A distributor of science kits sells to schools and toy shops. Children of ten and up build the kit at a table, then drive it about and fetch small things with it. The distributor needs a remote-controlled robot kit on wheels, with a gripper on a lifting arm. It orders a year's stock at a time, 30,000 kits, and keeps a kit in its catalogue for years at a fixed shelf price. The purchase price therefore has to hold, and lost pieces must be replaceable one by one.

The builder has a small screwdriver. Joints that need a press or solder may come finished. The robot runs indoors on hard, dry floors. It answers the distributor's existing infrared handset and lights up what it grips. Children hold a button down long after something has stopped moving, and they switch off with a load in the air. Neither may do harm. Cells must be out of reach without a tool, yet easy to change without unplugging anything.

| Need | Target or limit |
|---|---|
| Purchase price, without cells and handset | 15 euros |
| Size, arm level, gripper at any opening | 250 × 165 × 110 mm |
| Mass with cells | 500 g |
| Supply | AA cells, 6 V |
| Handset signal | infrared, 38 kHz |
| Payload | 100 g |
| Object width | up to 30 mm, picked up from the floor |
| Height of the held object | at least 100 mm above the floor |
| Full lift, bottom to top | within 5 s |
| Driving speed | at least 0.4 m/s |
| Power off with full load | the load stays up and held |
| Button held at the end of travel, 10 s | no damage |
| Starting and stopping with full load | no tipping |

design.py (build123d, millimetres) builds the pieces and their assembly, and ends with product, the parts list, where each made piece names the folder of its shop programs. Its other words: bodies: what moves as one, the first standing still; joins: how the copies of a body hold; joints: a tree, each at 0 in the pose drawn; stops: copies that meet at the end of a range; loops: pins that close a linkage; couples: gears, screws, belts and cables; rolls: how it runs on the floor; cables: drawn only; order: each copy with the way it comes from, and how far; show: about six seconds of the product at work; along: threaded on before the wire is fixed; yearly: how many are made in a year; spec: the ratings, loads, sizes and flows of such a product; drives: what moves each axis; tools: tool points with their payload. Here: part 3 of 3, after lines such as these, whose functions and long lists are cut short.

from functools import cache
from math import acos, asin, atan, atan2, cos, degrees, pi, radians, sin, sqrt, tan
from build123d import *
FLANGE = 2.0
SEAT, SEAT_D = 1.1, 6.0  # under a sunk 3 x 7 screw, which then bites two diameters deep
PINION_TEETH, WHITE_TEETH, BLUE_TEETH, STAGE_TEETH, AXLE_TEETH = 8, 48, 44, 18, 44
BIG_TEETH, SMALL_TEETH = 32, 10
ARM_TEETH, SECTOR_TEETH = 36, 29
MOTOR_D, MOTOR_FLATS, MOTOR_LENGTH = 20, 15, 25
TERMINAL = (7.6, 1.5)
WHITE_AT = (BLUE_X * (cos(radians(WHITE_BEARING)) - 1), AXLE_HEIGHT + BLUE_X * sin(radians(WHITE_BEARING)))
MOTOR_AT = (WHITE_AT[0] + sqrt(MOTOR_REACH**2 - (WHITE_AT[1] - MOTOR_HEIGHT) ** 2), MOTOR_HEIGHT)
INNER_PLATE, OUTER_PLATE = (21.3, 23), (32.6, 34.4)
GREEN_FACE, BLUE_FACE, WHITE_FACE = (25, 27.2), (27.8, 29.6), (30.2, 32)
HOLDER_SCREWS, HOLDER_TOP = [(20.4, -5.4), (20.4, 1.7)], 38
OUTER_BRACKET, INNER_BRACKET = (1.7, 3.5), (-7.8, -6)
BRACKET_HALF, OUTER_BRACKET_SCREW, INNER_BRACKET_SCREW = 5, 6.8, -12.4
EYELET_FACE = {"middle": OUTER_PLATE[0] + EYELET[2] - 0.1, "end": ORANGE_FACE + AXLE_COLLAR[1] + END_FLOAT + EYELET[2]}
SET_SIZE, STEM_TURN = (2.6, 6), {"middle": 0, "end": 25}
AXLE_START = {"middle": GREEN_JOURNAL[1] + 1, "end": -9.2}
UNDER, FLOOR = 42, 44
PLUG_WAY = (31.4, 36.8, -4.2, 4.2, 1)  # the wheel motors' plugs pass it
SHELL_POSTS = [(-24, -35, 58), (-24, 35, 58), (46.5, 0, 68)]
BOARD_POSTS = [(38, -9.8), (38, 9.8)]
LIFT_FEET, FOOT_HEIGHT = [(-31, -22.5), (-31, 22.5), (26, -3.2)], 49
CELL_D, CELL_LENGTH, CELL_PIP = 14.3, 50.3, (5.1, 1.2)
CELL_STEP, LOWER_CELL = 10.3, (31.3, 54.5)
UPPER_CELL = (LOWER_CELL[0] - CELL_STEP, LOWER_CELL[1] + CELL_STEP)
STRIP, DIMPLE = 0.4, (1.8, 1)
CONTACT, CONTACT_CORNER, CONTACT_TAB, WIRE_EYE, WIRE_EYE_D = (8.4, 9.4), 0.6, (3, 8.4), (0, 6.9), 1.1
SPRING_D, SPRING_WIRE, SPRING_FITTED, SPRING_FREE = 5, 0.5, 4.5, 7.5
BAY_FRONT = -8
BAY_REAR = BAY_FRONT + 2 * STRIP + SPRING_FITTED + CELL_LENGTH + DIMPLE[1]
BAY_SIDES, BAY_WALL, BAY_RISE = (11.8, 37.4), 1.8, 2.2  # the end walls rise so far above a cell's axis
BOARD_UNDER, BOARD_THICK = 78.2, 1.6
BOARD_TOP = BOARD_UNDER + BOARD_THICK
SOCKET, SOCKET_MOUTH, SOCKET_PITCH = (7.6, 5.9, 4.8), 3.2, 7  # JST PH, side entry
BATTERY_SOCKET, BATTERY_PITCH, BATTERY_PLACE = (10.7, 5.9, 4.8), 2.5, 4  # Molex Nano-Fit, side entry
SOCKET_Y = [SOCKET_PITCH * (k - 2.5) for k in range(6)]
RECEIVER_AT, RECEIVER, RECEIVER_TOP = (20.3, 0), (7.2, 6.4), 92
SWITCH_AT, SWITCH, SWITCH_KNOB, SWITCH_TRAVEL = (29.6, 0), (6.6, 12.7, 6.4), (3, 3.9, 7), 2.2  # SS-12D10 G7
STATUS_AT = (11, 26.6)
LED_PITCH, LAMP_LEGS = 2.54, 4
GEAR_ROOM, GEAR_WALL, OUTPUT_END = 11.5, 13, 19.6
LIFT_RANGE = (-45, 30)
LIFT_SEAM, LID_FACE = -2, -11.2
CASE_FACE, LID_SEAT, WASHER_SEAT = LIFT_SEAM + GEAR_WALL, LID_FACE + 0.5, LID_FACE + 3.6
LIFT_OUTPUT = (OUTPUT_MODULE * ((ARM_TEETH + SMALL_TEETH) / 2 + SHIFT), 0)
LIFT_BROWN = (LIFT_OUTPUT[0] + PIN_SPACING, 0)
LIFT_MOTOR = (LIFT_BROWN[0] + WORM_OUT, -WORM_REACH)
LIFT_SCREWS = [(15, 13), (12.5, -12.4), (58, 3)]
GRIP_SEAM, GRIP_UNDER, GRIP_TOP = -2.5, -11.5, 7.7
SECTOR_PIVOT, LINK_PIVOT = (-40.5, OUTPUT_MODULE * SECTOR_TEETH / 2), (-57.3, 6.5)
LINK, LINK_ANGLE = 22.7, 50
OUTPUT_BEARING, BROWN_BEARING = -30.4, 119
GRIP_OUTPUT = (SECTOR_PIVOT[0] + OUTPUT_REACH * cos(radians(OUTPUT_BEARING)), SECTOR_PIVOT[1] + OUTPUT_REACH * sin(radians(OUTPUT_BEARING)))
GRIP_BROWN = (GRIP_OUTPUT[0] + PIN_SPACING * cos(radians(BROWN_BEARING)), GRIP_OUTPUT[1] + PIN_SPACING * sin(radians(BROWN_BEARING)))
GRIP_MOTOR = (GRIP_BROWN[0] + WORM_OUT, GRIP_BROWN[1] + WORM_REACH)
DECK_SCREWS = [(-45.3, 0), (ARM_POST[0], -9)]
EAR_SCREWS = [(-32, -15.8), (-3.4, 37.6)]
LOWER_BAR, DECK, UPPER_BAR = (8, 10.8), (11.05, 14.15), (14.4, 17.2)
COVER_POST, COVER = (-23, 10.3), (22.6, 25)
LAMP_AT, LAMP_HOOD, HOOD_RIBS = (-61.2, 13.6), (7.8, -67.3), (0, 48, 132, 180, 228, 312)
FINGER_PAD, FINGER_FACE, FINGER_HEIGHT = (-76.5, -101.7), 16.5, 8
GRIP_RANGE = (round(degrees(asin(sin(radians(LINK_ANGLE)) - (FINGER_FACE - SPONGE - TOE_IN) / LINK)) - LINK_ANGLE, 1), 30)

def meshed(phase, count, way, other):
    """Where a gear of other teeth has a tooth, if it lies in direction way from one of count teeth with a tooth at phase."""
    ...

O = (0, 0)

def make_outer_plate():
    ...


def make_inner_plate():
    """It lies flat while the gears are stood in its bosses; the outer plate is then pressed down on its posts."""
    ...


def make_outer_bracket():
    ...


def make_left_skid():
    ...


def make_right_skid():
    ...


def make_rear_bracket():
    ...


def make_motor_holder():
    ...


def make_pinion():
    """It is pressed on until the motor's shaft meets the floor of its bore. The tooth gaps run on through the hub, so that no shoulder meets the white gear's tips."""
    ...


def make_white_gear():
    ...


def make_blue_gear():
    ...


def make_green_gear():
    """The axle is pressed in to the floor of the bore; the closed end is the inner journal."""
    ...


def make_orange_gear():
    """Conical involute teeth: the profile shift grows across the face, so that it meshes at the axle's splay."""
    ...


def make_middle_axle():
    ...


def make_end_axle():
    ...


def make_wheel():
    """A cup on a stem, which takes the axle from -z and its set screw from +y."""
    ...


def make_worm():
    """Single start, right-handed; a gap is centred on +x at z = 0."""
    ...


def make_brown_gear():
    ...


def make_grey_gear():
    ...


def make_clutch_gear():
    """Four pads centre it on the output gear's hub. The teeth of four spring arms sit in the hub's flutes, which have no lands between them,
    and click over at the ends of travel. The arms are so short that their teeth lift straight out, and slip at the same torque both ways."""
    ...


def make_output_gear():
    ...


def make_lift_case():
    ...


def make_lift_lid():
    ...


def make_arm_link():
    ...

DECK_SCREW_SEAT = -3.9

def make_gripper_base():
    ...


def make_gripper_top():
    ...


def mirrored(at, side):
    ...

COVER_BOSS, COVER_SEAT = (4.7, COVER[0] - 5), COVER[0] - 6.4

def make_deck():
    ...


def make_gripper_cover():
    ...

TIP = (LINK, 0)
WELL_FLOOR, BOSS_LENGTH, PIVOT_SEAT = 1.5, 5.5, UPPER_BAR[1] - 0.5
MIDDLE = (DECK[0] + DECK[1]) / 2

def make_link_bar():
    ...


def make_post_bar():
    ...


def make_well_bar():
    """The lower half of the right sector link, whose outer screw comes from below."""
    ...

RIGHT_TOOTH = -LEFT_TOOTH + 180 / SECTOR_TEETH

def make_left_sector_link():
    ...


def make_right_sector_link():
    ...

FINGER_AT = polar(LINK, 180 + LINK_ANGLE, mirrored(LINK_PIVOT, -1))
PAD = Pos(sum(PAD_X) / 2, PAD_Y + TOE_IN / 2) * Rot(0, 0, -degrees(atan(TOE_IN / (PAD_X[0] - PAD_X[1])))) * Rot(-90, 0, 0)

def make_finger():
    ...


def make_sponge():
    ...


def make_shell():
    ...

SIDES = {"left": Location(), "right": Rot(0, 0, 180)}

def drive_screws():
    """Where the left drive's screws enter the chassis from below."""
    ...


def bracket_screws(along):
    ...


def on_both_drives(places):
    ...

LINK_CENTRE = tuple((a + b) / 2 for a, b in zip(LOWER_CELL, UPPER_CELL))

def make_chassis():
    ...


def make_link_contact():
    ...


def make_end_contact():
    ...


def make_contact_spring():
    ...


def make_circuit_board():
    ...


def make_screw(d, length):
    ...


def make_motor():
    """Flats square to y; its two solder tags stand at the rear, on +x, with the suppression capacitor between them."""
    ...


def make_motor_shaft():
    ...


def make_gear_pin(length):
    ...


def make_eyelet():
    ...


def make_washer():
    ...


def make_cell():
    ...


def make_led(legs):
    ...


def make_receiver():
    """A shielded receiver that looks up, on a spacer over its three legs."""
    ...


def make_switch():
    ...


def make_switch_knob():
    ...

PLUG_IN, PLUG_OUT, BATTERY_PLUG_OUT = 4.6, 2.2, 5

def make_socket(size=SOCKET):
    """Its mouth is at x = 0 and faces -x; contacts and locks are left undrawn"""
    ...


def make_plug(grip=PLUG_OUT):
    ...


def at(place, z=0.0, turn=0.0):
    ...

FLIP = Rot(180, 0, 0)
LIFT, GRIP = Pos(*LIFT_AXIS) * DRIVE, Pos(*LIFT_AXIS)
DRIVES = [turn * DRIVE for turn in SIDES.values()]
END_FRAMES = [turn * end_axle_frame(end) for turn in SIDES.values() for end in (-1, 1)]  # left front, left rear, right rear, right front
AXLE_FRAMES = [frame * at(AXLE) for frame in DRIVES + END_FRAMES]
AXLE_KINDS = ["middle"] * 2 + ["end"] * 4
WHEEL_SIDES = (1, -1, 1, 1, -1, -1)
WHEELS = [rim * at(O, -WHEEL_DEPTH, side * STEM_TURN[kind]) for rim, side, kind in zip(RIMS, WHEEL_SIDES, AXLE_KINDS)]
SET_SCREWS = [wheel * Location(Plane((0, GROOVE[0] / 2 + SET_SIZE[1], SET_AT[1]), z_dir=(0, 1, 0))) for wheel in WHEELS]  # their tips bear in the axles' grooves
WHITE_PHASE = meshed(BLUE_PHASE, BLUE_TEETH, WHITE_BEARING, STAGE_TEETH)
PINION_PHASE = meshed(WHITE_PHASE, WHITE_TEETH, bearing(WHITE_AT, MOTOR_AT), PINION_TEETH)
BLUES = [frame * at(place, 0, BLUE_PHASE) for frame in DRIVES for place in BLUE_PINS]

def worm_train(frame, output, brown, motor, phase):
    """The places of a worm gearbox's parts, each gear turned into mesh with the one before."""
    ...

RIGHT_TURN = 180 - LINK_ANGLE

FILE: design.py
TRAINS = {"lift": worm_train(LIFT * Pos(0, 0, LIFT_SEAM), LIFT_OUTPUT, LIFT_BROWN, LIFT_MOTOR, meshed(0, ARM_TEETH, 0, SMALL_TEETH)),
          "grip": worm_train(GRIP * Pos(0, 0, GRIP_SEAM), GRIP_OUTPUT, GRIP_BROWN, GRIP_MOTOR, meshed(RIGHT_TOOTH + RIGHT_TURN, SECTOR_TEETH, OUTPUT_BEARING, SMALL_TEETH))}
MOTORS = [frame * at(MOTOR_AT, INNER_PLATE[0], 90) for frame in DRIVES] + [train["motor"] for train in TRAINS.values()]

SECTORS, LINKS = ([GRIP * at(mirrored(pivot, side), 0, 180 - side * LINK_ANGLE) for side in (-1, 1)] for pivot in (SECTOR_PIVOT, LINK_PIVOT))
FINGERS = [GRIP * at(FINGER_AT, MIDDLE), GRIP * at(mirrored(FINGER_AT, -1), MIDDLE) * FLIP]
LAMP = GRIP * Location(Plane((LAMP_AT[0], 0, LAMP_AT[1]), x_dir=(0, 1, 0), z_dir=(-1, 0, 0)))


def bay_frame(x, side, y, z, facing):
    """On an end wall, with y up and z into the bay."""
    return Location(Plane((x, side * y, z), x_dir=(0, facing, 0), z_dir=(facing, 0, 0)))


# The cells in series: left upper, left lower, right lower, right upper; facing is the way of the plus pole.
CELL_ROWS = [(-1, UPPER_CELL, -1), (-1, LOWER_CELL, 1), (1, LOWER_CELL, -1), (1, UPPER_CELL, 1)]
BAY_END = {1: BAY_FRONT, -1: BAY_REAR}
SPRINGS = [bay_frame(BAY_END[facing] + facing * STRIP, side, *row, facing) for side, row, facing in CELL_ROWS]
END_CONTACTS = [bay_frame(BAY_FRONT, side, *row, 1) for side, row, _ in CELL_ROWS]
LINK_CONTACTS = [bay_frame(BAY_REAR, side, *LINK_CENTRE, -1) * Rot(0, 0, 90 * (side < 0)) for side in (-1, 1)]
SOCKETS = [Pos(SOCKET_MOUTH, y, BOARD_TOP) for y in SOCKET_Y]
SMALL_SOCKETS = [place for n, place in enumerate(SOCKETS, 1) if n != BATTERY_PLACE]
WHITES = [frame * at(WHITE_AT, 0, WHITE_PHASE) for frame in DRIVES]

# Self-tapping screws by size and by what they hold
SCREWS = {
    (3, 7): {"left drive": [at(place, UNDER - SEAT) * FLIP for place in drive_screws()],
             "right drive": [SIDES["right"] * at(place, UNDER - SEAT) * FLIP for place in drive_screws()],
             "brackets": [at(place, UNDER + SEAT) for place in on_both_drives(bracket_screws(OUTER_BRACKET_SCREW))],
             "holders": [at(place, HOLDER_TOP - SEAT) * FLIP for place in on_both_drives(HOLDER_SCREWS)],
             "feet": [at(place, FOOT_HEIGHT + SEAT) for place in LIFT_FEET],
             "arm": [LIFT * at(O, WASHER_SEAT - 0.95) * FLIP]},
    SET_SIZE: {"wheels": SET_SCREWS},
    (3, 11): {"board": [at(place, BOARD_TOP) for place in BOARD_POSTS], "shell": [at((x, y), z - FLANGE) * FLIP for x, y, z in SHELL_POSTS]},
    (3, 16): {"deck": [GRIP * at(place, DECK_SCREW_SEAT) * FLIP for place in DECK_SCREWS]},
    (2.6, 14): {"lid": [LIFT * at(place, LID_SEAT) * FLIP for place in LIFT_SCREWS]},
    (2.3, 7): {"ears": [GRIP * at(place, GRIP_SEAM + FLANGE) for place in EAR_SCREWS], "cover": [GRIP * at(COVER_POST, COVER_SEAT) * FLIP],
               "left sector": [SECTORS[0] * at(O, PIVOT_SEAT), SECTORS[0] * at(TIP, UPPER_BAR[0] + WELL_FLOOR)],
               "right sector": [SECTORS[1] * at(O, PIVOT_SEAT), SECTORS[1] * at(TIP, LOWER_BAR[1] - WELL_FLOOR) * FLIP],
               "left link": [LINKS[0] * at(O, PIVOT_SEAT), LINKS[0] * at(TIP, UPPER_BAR[0] + WELL_FLOOR)],
               "right link": [LINKS[1] * at(O, PIVOT_SEAT), LINKS[1] * at(TIP, UPPER_BAR[0] + WELL_FLOOR)]}}


def screws_of(size):
    return [place * make_screw(*size) for places in SCREWS[size].values() for place in places]


def screws(job):
    """The names of the screws that do a job."""
    (d, length), jobs = next((size, jobs) for size, jobs in SCREWS.items() if job in jobs)
    every = [name for name, places in jobs.items() for _ in places]
    return [f"Screw {d}x{length}-{k + 1}" for k, name in enumerate(every) if name == job]


if __name__ == "__main__":
    assembly = Compound(children=[
        Location() * make_chassis(),  # Chassis-1
        Location() * make_shell(),  # Shell-1
        *[frame * make_outer_plate() for frame in DRIVES],  # Outer plate
        *[frame * make_inner_plate() for frame in DRIVES],  # Inner plate
        *[frame * make_outer_bracket() for frame in END_FRAMES],  # Outer bracket
        END_FRAMES[0] * make_left_skid(),  # Left skid-1
        END_FRAMES[3] * make_right_skid(),  # Right skid-1
        *[frame * make_rear_bracket() for frame in END_FRAMES[1:3]],  # Rear bracket
        *[frame * Pos(0, 0, EYELET_FACE[kind]) * make_eyelet() for frame, kind in zip(AXLE_FRAMES, AXLE_KINDS)],  # Eyelet
        *[turn * make_motor_holder() for turn in SIDES.values()],  # Motor holder
        *[place * make_motor() for place in MOTORS],  # Motor
        *[place * make_motor_shaft() for place in MOTORS],  # Motor shaft
        *[frame * at(MOTOR_AT, 0, PINION_PHASE) * make_pinion() for frame in DRIVES],  # Pinion
        *[place * make_white_gear() for place in WHITES],  # White gear
        *[place * make_blue_gear() for place in BLUES],  # Blue gear
        *[frame * make_green_gear() for frame in AXLE_FRAMES[:2]],  # Green gear
        *[frame * make_orange_gear() for frame in AXLE_FRAMES[2:]],  # Orange gear
        *[frame * Pos(0, 0, AXLE_START["middle"]) * make_middle_axle() for frame in AXLE_FRAMES[:2]],  # Middle axle
        *[frame * Pos(0, 0, AXLE_START["end"]) * make_end_axle() for frame in AXLE_FRAMES[2:]],  # End axle
        *[place * make_wheel() for place in WHEELS],  # Wheel
        LIFT * make_lift_case(),  # Lift case-1
        LIFT * make_lift_lid(),  # Lift lid-1
        *[train["worm"] * make_worm() for train in TRAINS.values()],  # Worm
        *[train["brown"] * make_brown_gear() for train in TRAINS.values()],  # Brown gear
        *[train[stage] * make_grey_gear() for train in TRAINS.values() for stage in ("first", "second")],  # Grey gear
        *[train["output"] * make_clutch_gear() for train in TRAINS.values()],  # Clutch gear
        *[train["output"] * make_output_gear() for train in TRAINS.values()],  # Output gear
        *[place * make_gear_pin(20) for place in TRAINS["lift"]["pins"] + TRAINS["grip"]["pins"][:1]],  # Gear pin
        TRAINS["grip"]["pins"][1] * make_gear_pin(16),  # Short gear pin-1
        LIFT * make_arm_link(),  # Arm link-1
        LIFT * at(O, WASHER_SEAT - 0.95) * make_washer(),  # Washer-1
        GRIP * make_gripper_base(),  # Gripper base-1
        GRIP * make_gripper_top(),  # Gripper top-1
        GRIP * make_deck(),  # Deck-1
        GRIP * make_gripper_cover(),  # Gripper cover-1
        SECTORS[0] * make_left_sector_link(),  # Left sector link-1
        SECTORS[1] * make_right_sector_link(),  # Right sector link-1
        *[place * make_link_bar() for place in LINKS],  # Link bar
        *[place * make_post_bar() for place in (*LINKS, SECTORS[0])],  # Post bar
        SECTORS[1] * make_well_bar(),  # Well bar-1
        *[place * make_finger() for place in FINGERS],  # Finger
        *[place * PAD * make_sponge() for place in FINGERS],  # Sponge
        LAMP * make_led(LAMP_LEGS),  # Work lamp-1
        *[place * make_link_contact() for place in LINK_CONTACTS],  # Link contact
        *[place * make_end_contact() for place in END_CONTACTS],  # End contact
        *[place * make_contact_spring() for place in SPRINGS],  # Contact spring
        *[place * Pos(0, 0, SPRING_FITTED) * make_cell() for place in SPRINGS],  # Cell
        Pos(0, 0, BOARD_UNDER) * make_circuit_board(),  # Circuit board-1
        *[place * make_socket() for place in SMALL_SOCKETS],  # Socket
        *[place * make_plug() for place in SMALL_SOCKETS],  # Plug
        SOCKETS[BATTERY_PLACE - 1] * make_socket(BATTERY_SOCKET),  # Battery socket-1
        SOCKETS[BATTERY_PLACE - 1] * make_plug(BATTERY_PLUG_OUT),  # Battery plug-1
        at(RECEIVER_AT, BOARD_TOP) * make_receiver(),  # Infrared receiver-1
        at(SWITCH_AT, BOARD_TOP) * make_switch(),  # Power switch-1
        at(SWITCH_AT, BOARD_TOP) * Pos(0, -SWITCH_TRAVEL / 2) * make_switch_knob(),  # Switch knob-1
        at(STATUS_AT, BOARD_TOP) * make_led(0),  # Status lamp-1
        *screws_of((3, 7)),  # Screw 3x7
        *screws_of((3, 11)),  # Screw 3x11
        *screws_of((3, 16)),  # Screw 3x16
        *screws_of((2.6, 14)),  # Screw 2.6x14
        *screws_of(SET_SIZE),  # Screw 2.6x6
        *screws_of((2.3, 7)),  # Screw 2.3x7
    ])


# ---------------------------------------------------------------- the product

YELLOW, BLACK = "#f5b80c plastic", "#222224 plastic"
MOULDINGS = {"ABS": {YELLOW: ["Chassis", "Shell", "Lift case", "Lift lid", "Arm link", "Gripper cover"],
                     BLACK: ["Outer plate", "Inner plate", "Outer bracket", "Left skid", "Right skid", "Rear bracket", "Motor holder", "Wheel", "Gripper base", "Gripper top",
                             "Deck", "Left sector link", "Right sector link", "Link bar", "Post bar", "Well bar", "Finger"]},
             "acetal (POM)": {"white plastic": ["Pinion", "White gear", "Worm"], "#3aa6a0 plastic": ["Blue gear"], "#2f9e4f plastic": ["Green gear"], "#f5861a plastic": ["Orange gear"],
                              "#b8622e plastic": ["Brown gear"], "#707276 plastic": ["Grey gear"], "#2342b0 plastic": ["Clutch gear"], BLACK: ["Output gear"]}}
MOTOR = "brushed DC motor 130, 3 V 1.7 W, 11500 rpm, 1.4 mN m, stall 6.4 mN m, 0.85 ohm, knurled 2 mm shaft, 100 nF across its tags"
SLIDE_SWITCH = "slide switch SPDT SS-12D10 G7, 3 A"


def made(name, material, finish, **more):
    return name, {"folder": name.lower().replace(" ", "_"), "material": material, "finish": finish, **more}


def numbered(piece, *numbers):
    return [f"{piece}-{n}" for n in numbers]


def spot(place, *local):
    return [round(v, 3) for v in (place * Pos(*local)).position]


def way(place, x=0.0, y=0.0, z=1.0):
    return [round(b - a, 5) for a, b in zip(place.position, (place * Pos(x, y, z)).position)]


def hinge(name, on, place, z=0.0, sense=1, **more):
    """A hinge about the z axis of a place; it moves the body of its own name."""
    return {"name": name, "type": "hinge", "on": on, "moves": name, "at": spot(place, 0, 0, z), "axis": way(place, z=sense), **more}


def mesh(follows, drive, ratio, *between):
    return {"follows": follows, "drive": drive, "ratio": ratio, "between": list(between)}


def put(copies, direction=None, travel=40):
    step = {"put": [copies] if isinstance(copies, str) else list(copies)}
    return step | ({"from": list(direction), "travel": travel} if direction else {})


def put_along(copies, *moves):
    return put(copies) | {"path": [list(move) for move in moves]}


def group(name, *steps):
    return {"group": name, "steps": list(steps)}


def times(vector, length):
    return [v * length for v in vector]


UP, DOWN, LEFT, RIGHT, FORWARD, BACKWARD = (0, 0, 1), (0, 0, -1), (0, -1, 0), (0, 1, 0), (-1, 0, 0), (1, 0, 0)
bodies, joints, couples, joins, order = {"chassis": ["Chassis-1"]}, [], [], [], [put("Chassis-1")]


def motor_group(n, gear):
    joins.append([gear, f"Motor shaft-{n}", "press"])
    return group(f"motor {n}", put([f"Motor-{n}", f"Motor shaft-{n}"]), put(gear, way(MOTORS[n - 1]), 12))


WHEEL_NAMES = ["left wheels", "right wheels", "left front wheel", "left rear wheel", "right rear wheel", "right front wheel"]
for k, name in enumerate(WHEEL_NAMES):
    axle_copy, gear_copy = (f"Middle axle-{k + 1}", f"Green gear-{k + 1}") if k < 2 else (f"End axle-{k - 1}", f"Orange gear-{k - 1}")
    bodies[name] = [axle_copy, gear_copy, f"Wheel-{k + 1}", screws("wheels")[k]]
    joints.append(hinge(name, "chassis", AXLE_FRAMES[k], OUTER_PLATE[0] if k < 2 else OUTER_BRACKET[0], WHEEL_SIDES[k]))
    joins += [[gear_copy, axle_copy, "press"], [f"Eyelet-{k + 1}", f"Outer plate-{k + 1}" if k < 2 else f"Outer bracket-{k - 1}", "press"]]  # on a knurl; in crush ribs

# Spindles and inner journals run greased in plain holes of the ABS plates, with under 0.1 MPa m/s
INNER_BRACKETS = ["Left skid-1", "Rear bracket-1", "Rear bracket-2", "Right skid-1"]
for k, side in enumerate(SIDES):
    n, sense, inward, outward, fixings = k + 1, 1 - 2 * k, way(DRIVES[k], z=-1), way(DRIVES[k]), screws(f"{side} drive")
    bodies |= {f"{side} white gear": [f"White gear-{n}"], f"{side} rotor": [f"Motor shaft-{n}", f"Pinion-{n}"]}
    for e in (0, 1):
        j = 2 * k + e
        blue = f"{side} blue gear {e + 1}"
        bodies[blue] = [f"Blue gear-{j + 1}"]
        joints.append(hinge(blue, "chassis", BLUES[j], BLUE_FACE[0], sense))
        couples += [mesh(blue, f"{side} wheels", -AXLE_TEETH / STAGE_TEETH, f"Blue gear-{j + 1}", f"Green gear-{n}"),
                    mesh(WHEEL_NAMES[2 + j], blue, -STAGE_TEETH / AXLE_TEETH, f"Orange gear-{j + 1}", f"Blue gear-{j + 1}")]
    joints += [hinge(f"{side} white gear", "chassis", WHITES[k], WHITE_FACE[0], sense), hinge(f"{side} rotor", "chassis", MOTORS[k], 0, sense)]
    couples += [mesh(f"{side} white gear", f"{side} blue gear 1", -BLUE_TEETH / STAGE_TEETH, f"White gear-{n}", f"Blue gear-{2 * k + 1}"),
                mesh(f"{side} rotor", f"{side} white gear", -WHITE_TEETH / PINION_TEETH, f"Pinion-{n}", f"White gear-{n}")]
    joins.append([f"Inner plate-{n}", f"Outer plate-{n}", "press"])
    # Each wheel gearbox is built lying on its inner plate, and goes on the chassis's dowels closed.
    order += [group(f"{side} plate", put(f"Outer plate-{n}"), put(f"Eyelet-{n}", inward, 12)), group(f"{side} axle", put(f"Green gear-{n}"), put(f"Middle axle-{n}", outward, 12)),
              group(f"{side} gearbox", put(f"Inner plate-{n}"), put(f"@{side} axle", outward, 15), put(numbered("Blue gear", 2 * k + 1, 2 * k + 2), outward, 30),
                    put(f"White gear-{n}", outward, 30), put(f"@{side} plate", outward, 25)),
              put(f"@{side} gearbox", DOWN, 30), put([*fixings[0:2], fixings[3]], DOWN)]
    for e in (0, 1):
        j, frame = 2 * k + e, END_FRAMES[2 * k + e]
        order += [group(f"end axle {j + 1}", put(f"End axle-{j + 1}"), put(f"Orange gear-{j + 1}", way(frame, z=-1), 14)),
                  group(f"end bearing {j + 1}", put(f"Outer bracket-{j + 1}"), put(f"Eyelet-{j + 3}", way(frame, z=-1), 8), put(f"@end axle {j + 1}", way(frame, z=-1), 28),
                        put(INNER_BRACKETS[j], way(frame, z=-1), 6)),
                  put_along(f"@end bearing {j + 1}", times(DOWN, 1.3), way(frame, 6 * (2 * e - 1), 0, 0), times(DOWN, 45)), put(screws("brackets")[j], UP), put(fixings[4 + e], DOWN)]
for k in (0, 1):
    order += [motor_group(k + 1, f"Pinion-{k + 1}"), put_along(f"@motor {k + 1}", way(DRIVES[k], z=-11.5), times(DOWN, 45))]
order += [put(numbered("Motor holder", 1, 2), DOWN, 45), put([*screws("holders"), *(screws(f"{side} drive")[2] for side in SIDES)], DOWN)]

# The two worm gearboxes; each gear follows the one nearer to the output.
GEARBOXES = {"lift": ("chassis", ARM_TEETH, "Arm link-1", ["Gear pin-1", "Gear pin-2"]), "grip": ("lift", SECTOR_TEETH, "Right sector link-1", ["Gear pin-3", "Short gear pin-1"])}
gear_steps = {}
for k, (name, (carrier, last_teeth, driven, pins)) in enumerate(GEARBOXES.items()):
    train, n = TRAINS[name], k + 1
    stages = {"output": [f"Output gear-{n}", f"Clutch gear-{n}"], "second": [f"Grey gear-{2 * n}"], "first": [f"Grey gear-{2 * n - 1}"], "brown": [f"Brown gear-{n}"]}
    drive, ratio = name, -last_teeth / SMALL_TEETH
    for stage, copies in stages.items():
        bodies[f"{name} {stage} gear"] = copies
        joints.append(hinge(f"{name} {stage} gear", carrier, train[stage], GEAR_WALL * (stage == "output"), -1))
        couples.append(mesh(f"{name} {stage} gear", drive, ratio, copies[0], driven))
        drive, ratio, driven = f"{name} {stage} gear", -BIG_TEETH / SMALL_TEETH, copies[-1]
    bodies[f"{name} rotor"] = [f"Motor shaft-{n + 2}", f"Worm-{n}"]
    joints.append(hinge(f"{name} rotor", carrier, train["motor"]))
    couples.append(mesh(f"{name} rotor", drive, train["side"] * BIG_TEETH, f"Worm-{n}", driven))
    seam_side = way(train["output"], z=-1)
    gear_steps[name] = [put(copy, seam_side, 30) for copy in (*stages["output"], *pins, *stages["second"], *stages["first"], *stages["brown"])]
    gear_steps[name] += [motor_group(n + 2, f"Worm-{n}"), put(f"@motor {n + 2}", seam_side, 30)]

bodies |= {"lift": ["Arm link-1", "Washer-1", "Gripper base-1", "Gripper top-1", "Deck-1", "Gripper cover-1", "Work lamp-1", "Motor-4", "Gear pin-3", "Short gear pin-1", *screws("arm"), *screws("deck"), *screws("ears"), *screws("cover")],
           "grip": ["Right sector link-1", "Well bar-1", *screws("right sector")], "left sector": ["Left sector link-1", "Post bar-3", *screws("left sector")],
           "left link": ["Link bar-1", "Post bar-1", *screws("left link")], "right link": ["Link bar-2", "Post bar-2", *screws("right link")],
           "left finger": ["Finger-1", "Sponge-1"], "right finger": ["Finger-2", "Sponge-2"], "power switch": ["Switch knob-1"]}
joints = [hinge("lift", "chassis", LIFT, 0, -1, range=list(LIFT_RANGE)), hinge("grip", "lift", SECTORS[1], MIDDLE, -1, range=list(GRIP_RANGE)), *joints,
          hinge("left sector", "lift", SECTORS[0], MIDDLE), hinge("left link", "lift", LINKS[0], MIDDLE), hinge("right link", "lift", LINKS[1], MIDDLE),
          hinge("left finger", "left sector", SECTORS[0] * at(TIP), MIDDLE), hinge("right finger", "grip", SECTORS[1] * at(TIP), MIDDLE),
          {"name": "power switch", "type": "slide", "on": "chassis", "moves": "power switch", "at": [*SWITCH_AT, BOARD_TOP + SWITCH[2]], "axis": list(RIGHT),
           "range": [0, SWITCH_TRAVEL], "holds_by": ["Switch knob-1", "Power switch-1"]}]
couples.append(mesh("left sector", "grip", 1, "Left sector link-1", "Right sector link-1"))

PLUGS = {f"Plug-{n}": f"Socket-{n}" for n in range(1, len(SMALL_SOCKETS) + 1)} | {"Battery plug-1": "Battery socket-1"}
BOARD_PARTS = [*PLUGS.values(), "Infrared receiver-1", "Power switch-1", "Status lamp-1"]
SPRING_SEATS = ["Link contact-1", "End contact-2", "Link contact-2", "End contact-4"]
joins += [["Sponge-1", "Finger-1", "glue"], ["Sponge-2", "Finger-2", "glue"], ["Work lamp-1", "Deck-1", "snap"],
          *([part, "Circuit board-1", "solder"] for part in BOARD_PARTS), *([plug, socket, "press"] for plug, socket in PLUGS.items()),  # the plugs latch, and pull out by hand
          *([f"Contact spring-{k + 1}", seat, "solder"] for k, seat in enumerate(SPRING_SEATS)),
          *([plate, "Chassis-1", "press"] for plate in (*numbered("Link contact", 1, 2), *numbered("End contact", 1, 2, 3, 4)))]  # behind crush ribs; their barbs cut into the slots' ends

order += [
    group("lift gearbox", put("Lift case-1"), *gear_steps["lift"], put("Lift lid-1", RIGHT, 20), put(screws("lid"), RIGHT, 20),
          put("Arm link-1", LEFT, 35), put("Washer-1", RIGHT, 10), put(screws("arm"), RIGHT, 12)),
    *(group(f"finger {n}", put(f"Finger-{n}"), put(f"Sponge-{n}", toward, 5)) for n, toward in ((1, RIGHT), (2, LEFT))),
    group("claw", put("Deck-1"), put("Work lamp-1", FORWARD, 15), put([*numbered("Post bar", 1, 2, 3), "Well bar-1"], DOWN, 12), put("@finger 1", UP, 12), put("@finger 2", UP, 12),
          put(numbered("Link bar", 1, 2), UP, 12), put("Left sector link-1", UP, 12), put("Right sector link-1", UP, 15),
          put([*screws("left link"), *screws("right link"), *screws("left sector"), screws("right sector")[0]], UP, 15), put(screws("right sector")[1], DOWN, 12),
          put("Gripper cover-1", UP, 10), put(screws("cover"), DOWN, 16)),
    # The gripper's top lies open side up while its gears, the arm link and the base go in; the whole arm is then run, and goes on the chassis as one.
    group("arm", put("Gripper top-1"), *gear_steps["grip"], put("@lift gearbox", DOWN, 40), put("Gripper base-1", DOWN, 25), put(screws("ears"), UP, 20),
          put("@claw", UP, 30), put(screws("deck"), DOWN, 30)),
    put("@arm", UP, 50), put(screws("feet"), UP),
    *(group(f"sprung contact {k + 1}", put(seat), put(f"Contact spring-{k + 1}", way(SPRINGS[k]), 6)) for k, seat in enumerate(SPRING_SEATS)),
    *(put(copy, UP, 25) for copy in ("End contact-1", "End contact-3", *(f"@sprung contact {k + 1}" for k in range(len(SPRING_SEATS))))),
    group("board", put("Circuit board-1"), put([*BOARD_PARTS, "Switch knob-1"], UP, 15)), put("@board", UP, 20), put(screws("board"), UP, 15),
    put_along(list(PLUGS), times(FORWARD, 6), times(UP, 20)),
    # The cells go in last, from the sides, as they do at every change: only the shell comes off for it.
    *(put_along(f"Cell-{n}", times(UP, BAY_RISE + CELL_PIP[0] / 2 + 0.2), (0, CELL_ROWS[n - 1][0] * 35, 0)) for n in (2, 3, 1, 4)),
    put_along("Shell-1", times(UP, 6), times(BACKWARD, 5), times(UP, 60)), put(screws("shell"), DOWN, 70)]
for k in range(6):
    outward = way(AXLE_FRAMES[k])
    order += [put(f"Wheel-{k + 1}", outward, 12), put(screws("wheels")[k], way(SET_SCREWS[k]), 9)]

# Electrics. Rail VBAT: four AA cells in series, 6 V behind 0.9 ohm (cells 0.6, springs 0.16, fuse and leads), through J4, the resettable fuse F1 (2.5 A)
# and the power switch (3 A), which is the only stop. It gives 1.2 A when driving; with all four motors stalled, 1.4 A at 4.7 V.
# The battery's plug is a Molex Nano-Fit (6.5 A), the others are JST PH (2 A); wires are AWG 24 (3.5 A).
# Rail +3V3: MCP1703, 10 mA, for the ATtiny84A, the status lamp and, through an RC filter, the infrared receiver.
# It hangs on VBAT by a Schottky diode and its own 100 uF, which carry it through a dip of 15 ms.
# Two DRV8833 pulse the motors to 3 V at 20 kHz, and short each winding between pulses and for braking. Their sense resistors limit the current,
# so that a blocked wheel motor takes 1.33 A and 1.5 W. Each motor has 100 nF across its tags and 10 nF at its socket.
# The controller ramps the wheels up and down over 0.5 s (1.2 m/s2); with the payload at full reach the robot tips at 2 m/s2.
#   J1 work lamp, red and black, 20 mA from Q1                J2 right drive motor, orange and blue, U4 bridge B, 1.33 A
#   J3 grip motor, white and violet, U4 bridge A, 0.74 A      J4 battery, red and black
#   J5 lift motor, grey and brown, U5 bridge B, 0.74 A        J6 left drive motor, yellow and green, U5 bridge A, 1.33 A
SENSE_VOLTS, SENSE_OHMS = 0.2, {"wheels": 0.15, "worms": 0.27}
CURRENT_LIMIT = {job: SENSE_VOLTS / ohms for job, ohms in SENSE_OHMS.items()}
WIRE_D, PLUG_PITCH = 1.1, 2
ACROSS = (0, 0.6, 0)


def wire(colour, *through):
    return {"d": WIRE_D, "finish": f"{colour} rubber", "through": [list(point) for point in through]}


def plug_pin(socket, pole):
    out, pitch = (BATTERY_PLUG_OUT, BATTERY_PITCH) if socket == BATTERY_PLACE else (PLUG_OUT, PLUG_PITCH)
    return "chassis", spot(SOCKETS[socket - 1], -out, pole * pitch / 2, SOCKET[2] / 2), list(BACKWARD)


def wire_pair(colours, terminal, socket, *route):
    """Two wires from terminal(pole) to a plug, on either side of a route of (body, point, half their spacing)."""
    return [wire(colour, terminal(pole), *((body, [v + pole * s for v, s in zip(point, spread)]) for body, point, spread in route), plug_pin(socket, pole)) for colour, pole in zip(colours, (-1, 1))]


def motor_tags(n, body, hand):
    return lambda pole: (body, spot(MOTORS[n - 1], TERMINAL[0], hand * pole, -MOTOR_LENGTH - TERMINAL[1]), way(MOTORS[n - 1], z=-1))


def contact_eye(n, sense=-1):
    return "chassis", spot(END_CONTACTS[n - 1], *WIRE_EYE, 0), way(END_CONTACTS[n - 1], z=sense)


def fixed(points, spread=None):
    return [("chassis", list(point), spread) if spread else ("chassis", list(point)) for point in points]


def through_floor(side):
    """From a wheel motor's side of the chassis up through its plug way, and forward under the board."""
    x = (PLUG_WAY[0] + PLUG_WAY[1]) / 2
    return fixed([(x - 3.4, side * 3, 39.2), (x, side * 2, UNDER + 1), (x - 2, side * 3, 58), (25, side * 7.5, 71.5), (14, side * 9.6, 75), (4, side * 12.4, 75.6), (-3.5, side * 13, 75.4)], ACROSS)


def from_bay(side):
    return fixed([(BAY_FRONT - 4, side * 19.6, 72), (BAY_FRONT - 7, side * 15.4, 75.4), (BAY_FRONT - 6, side * 12.8, 81)])


UNDER_THE_LIFT = [(BAY_FRONT - 4.4, 29.8, 60.4), (-15.5, 24.5, 56), (-19, 18.5, 51.5), (-22, 11.5, 47.2)]
cables = [
    *wire_pair(("#d81e1e", "#161616"), lambda pole: ("lift", spot(LAMP, pole * LED_PITCH / 2, 0, -LAMP_LEGS), list(BACKWARD)), 1,
               ("lift", (-102.8, 0, 79), ACROSS), ("lift", (-102.3, 0, 73), ACROSS), ("lift", (-102.5, -0.5, 60), ACROSS), ("lift", (-97.5, -4, 46.5), (-0.7, 0.3, -0.4)),
               ("lift", (-85, -11, 36.3), (0, 0.3, -1)), *fixed([(-63.5, -26.3, 45.2)], (0, 0.3, 0.6)), *fixed([(-44.5, -25.2, 46.8), (-33, -27.6, 49)], (0, 0, 0.6)),
               *fixed([(-21, -25, 61), (-16.8, -22, 72.5), (-11, -19, 80), (-4, -17.6, 82.2)], ACROSS)),
    *wire_pair(("#f07818", "#2050c8"), motor_tags(2, "chassis", -1), 2, *fixed([(-5, -9, 39.8), (3, -10, 40.95), (12, -10, 40.95), (18, -9.8, 40), (23.4, -9.4, 39), (26.4, -5.4, 39.1)], ACROSS),
               *through_floor(-1), *fixed([(-7.6, -12.6, 78.4), (-4.5, -11, 81.8)], ACROSS)),
    wire("#d81e1e", contact_eye(1), *from_bay(-1), *fixed([(-11.5, -6.5, 84.8), (-9.5, 0.5, 84.2), (-5.5, 2.4, 82.6)]), plug_pin(4, -1)),
    wire("#161616", contact_eye(4), *from_bay(1), *fixed([(-10.5, 7.5, 83.6), (-6, 4.7, 82.8)]), plug_pin(4, 1)),
    wire("#161616", contact_eye(2), *fixed([mirrored(p, -1) + p[2:] for p in UNDER_THE_LIFT] + [(-23, 0, 45.4)] + UNDER_THE_LIFT[::-1]), contact_eye(3, 1)),
    *wire_pair(("#f2f2f2", "#4a3a80"), motor_tags(4, "lift", -1), 3, ("lift", (-41, 32, 65.8), (-0.4, 0, 0.6)), ("lift", (-39.6, 34, 71), (-0.4, 0.5, 0)), ("lift", (-44.5, 35.5, 78), ACROSS),
               ("lift", (-54, 32.5, 83), (-0.3, 0.5, 0.3)), ("lift", (-54.5, 25, 86.6), (0.3, 0, 0.6)), *fixed([(-42, 9, 87), (-33.5, 0.5, 84.2), (-27, -2, 83), (-12, -3.4, 82.6)], (0.3, 0.6, 0))),
    *wire_pair(("#8a8a8a", "#7a4420"), motor_tags(3, "chassis", 1), 5, *fixed([(21.5, 2, 64.6), (24.2, 2.4, 69), (21, 3.4, 73.8), (9.5, 6, 74.6), (-3.8, 9.6, 75.4), (-7.4, 10.2, 78.8), (-4, 10.5, 82.1)], ACROSS)),
    *wire_pair(("#e8d020", "#20963c"), motor_tags(1, "chassis", 1), 6, *fixed([(10.5, 8.4, 38.6), (17, 7.6, 39.2), (24, 6.2, 39.2)], ACROSS),
               *through_floor(1), *fixed([(-8, 14, 78.4), (-4.5, 17, 82)], ACROSS)),
]

WHEEL_RATIO = WHITE_TEETH / PINION_TEETH * BLUE_TEETH / STAGE_TEETH * AXLE_TEETH / STAGE_TEETH
WORM_RATIO = BIG_TEETH * (BIG_TEETH / SMALL_TEETH) ** 3
MOTOR_SPEED, MOTOR_TORQUE = 11500 * 6, 0.0014  # degrees a second and N m, at best efficiency
TORQUE_PER_AMP, IDLE_AMPS = 0.00185, 0.2
MOTOR_PEAK = TORQUE_PER_AMP * (CURRENT_LIMIT["wheels"] - IDLE_AMPS)
# The clutch's four arms (18 N/mm each, 1.2 % strain at the crest) slip at 0.125 N m both ways; the motor then draws 0.5 A.
# One flute takes up 6 mJ, more than the 4.7 mJ of the loaded arm's fall through it at the top stop, so the next flute catches it.
# A click frees the grip by half a flute, less than fingers and sponges are wound up, so it keeps about 2 N a jaw.
CLUTCH_TORQUE, LAST_STAGE = 0.125, 0.75  # N m; what the output gear's journal and mesh pass on
WORKING_SHARE = {"lift": 0.8, "grip": 0.45}


def slip_torques(name):
    """The clutch slips before the motor stalls, so it sets the torque at the joint: in work, and at most."""
    peak = LAST_STAGE * GEARBOXES[name][1] / SMALL_TEETH * CLUTCH_TORQUE
    return [round(WORKING_SHARE[name] * peak, 2), round(peak, 2)]


def worm_drive(name, n):
    rated, peak = slip_torques(name)
    return {"joint": name, "by": [f"Motor-{n}", f"Motor shaft-{n}"], "rated": rated, "peak": peak, "speed": round(MOTOR_SPEED / WORM_RATIO * SMALL_TEETH / GEARBOXES[name][1])}


product = {
    "name": "Beetle robot kit RB-534N with lifting gripper",
    "yearly": 30000,
    "pieces": dict([
        *(made(name, material, finish) for material, finishes in MOULDINGS.items() for finish, names in finishes.items() for name in names),
        made("Middle axle", "cold-heading steel C10C", "nickel"), made("End axle", "cold-heading steel C10C", "nickel"),
        made("Link contact", "steel DC01", "nickel"), made("End contact", "steel DC01", "nickel"), made("Contact spring", "spring steel", "nickel"),
        made("Sponge", "foam", "#1c1c1c rubber"), made("Circuit board", "FR4", "#1d7a3c plastic"),
        ("Motor", {"bought": MOTOR, "material": "steel", "finish": "zinc steel", "grams": 16}), ("Motor shaft", {"bought": MOTOR, "material": "steel", "finish": "steel", "grams": 0.9}),
        ("Eyelet", {"bought": "brass eyelet DIN 7340 A 4 x 0.4 x 4", "material": "brass", "finish": "brass", "grams": 0.2}),
        ("Gear pin", {"bought": "ISO2338 2x20"}), ("Short gear pin", {"bought": "ISO2338 2x16"}), ("Washer", {"bought": "ISO7089 M4"}), ("Cell", {"bought": "CELL AA", "grams": 23}),
        ("Work lamp", {"bought": "white LED lamp 5 mm, 3 V 20 mA", "finish": "clear", "grams": 0.3}), ("Status lamp", {"bought": "red LED lamp 5 mm, 2 V 20 mA", "finish": "#d01818 plastic", "grams": 0.3}),
        ("Infrared receiver", {"bought": "infrared receiver module VS1838B, 38 kHz 3.3 V, shielded, on spacer", "finish": "steel", "grams": 0.8}),
        ("Power switch", {"bought": SLIDE_SWITCH, "finish": "steel", "grams": 1.2}), ("Switch knob", {"bought": SLIDE_SWITCH, "finish": BLACK, "grams": 0.1}),
        ("Socket", {"bought": "keyed 2-pin socket JST S2B-PH-K, 2 A", "finish": "white plastic", "grams": 0.2}), ("Plug", {"bought": "keyed 2-pin plug JST PHR-2, 2 A", "finish": "white plastic", "grams": 0.1}),
        ("Battery socket", {"bought": "keyed 2-pin socket Molex Nano-Fit 105313, 6.5 A", "finish": BLACK, "grams": 0.4}),
        ("Battery plug", {"bought": "keyed 2-pin plug Molex Nano-Fit 105307, 6.5 A", "finish": BLACK, "grams": 0.3}),
        *((f"Screw {d}x{length}", {"bought": f"TAPPING {d}x{length}", "finish": "chrome"}) for d, length in SCREWS)]),
    "bodies": bodies, "joins": joins, "joints": joints, "couples": couples, "cables": cables, "order": order,
    "loops": [{"between": [f"{side} finger", f"{side} link"], "at": spot(link, *TIP, MIDDLE), "axis": list(UP)} for side, link in zip(SIDES, LINKS)],
    "stops": [*({"joint": "lift", "at": end, "between": ["Arm link-1", "Lift case-1"]} for end in LIFT_RANGE),
              {"joint": "grip", "at": GRIP_RANGE[0], "between": ["Sponge-2", "Sponge-1"]}, {"joint": "grip", "at": GRIP_RANGE[1], "between": ["Well bar-1", "Deck-1"]},
              *({"joint": "power switch", "at": end, "between": ["Switch knob-1", "Power switch-1"]} for end in (0, SWITCH_TRAVEL))],
    "rolls": {"along": list(FORWARD), "wheels": [[name, f"Wheel-{k + 1}"] for k, name in enumerate(WHEEL_NAMES[:2])]},
    "drives": [*({"joint": f"{side} wheels", "by": [f"Motor-{k + 1}", f"Motor shaft-{k + 1}"], "rated": round(0.7 * WHEEL_RATIO * MOTOR_TORQUE, 3), "peak": round(0.7 * WHEEL_RATIO * MOTOR_PEAK, 3),
                  "speed": round(MOTOR_SPEED / WHEEL_RATIO)} for k, side in enumerate(SIDES)), worm_drive("lift", 3), worm_drive("grip", 4)],
    "tools": [{"on": "Finger-1", "at": spot(GRIP, sum(FINGER_PAD) / 2, 0, MIDDLE), "payload_kg": 0.1}],
    "show": [{"move": {"roll": 90, "grip": 25}, "seconds": 1.2}, {"light": True, "seconds": 0.3}, {"move": {"lift": -42}, "seconds": 1.2}, {"move": {"grip": -35}, "seconds": 1},
             {"move": {"lift": 25}, "seconds": 1.4}, {"move": {"roll": 0}, "seconds": 1.1}, {"move": {"lift": 0, "grip": 0}, "seconds": 0.8}],
    "spec": {"grams": 435, "volts": 6, "size": [211, 148, 96],
             "loads": [{"joint": name, "newton_metres": slip_torques(name)[1]} for name in GEARBOXES]},
}
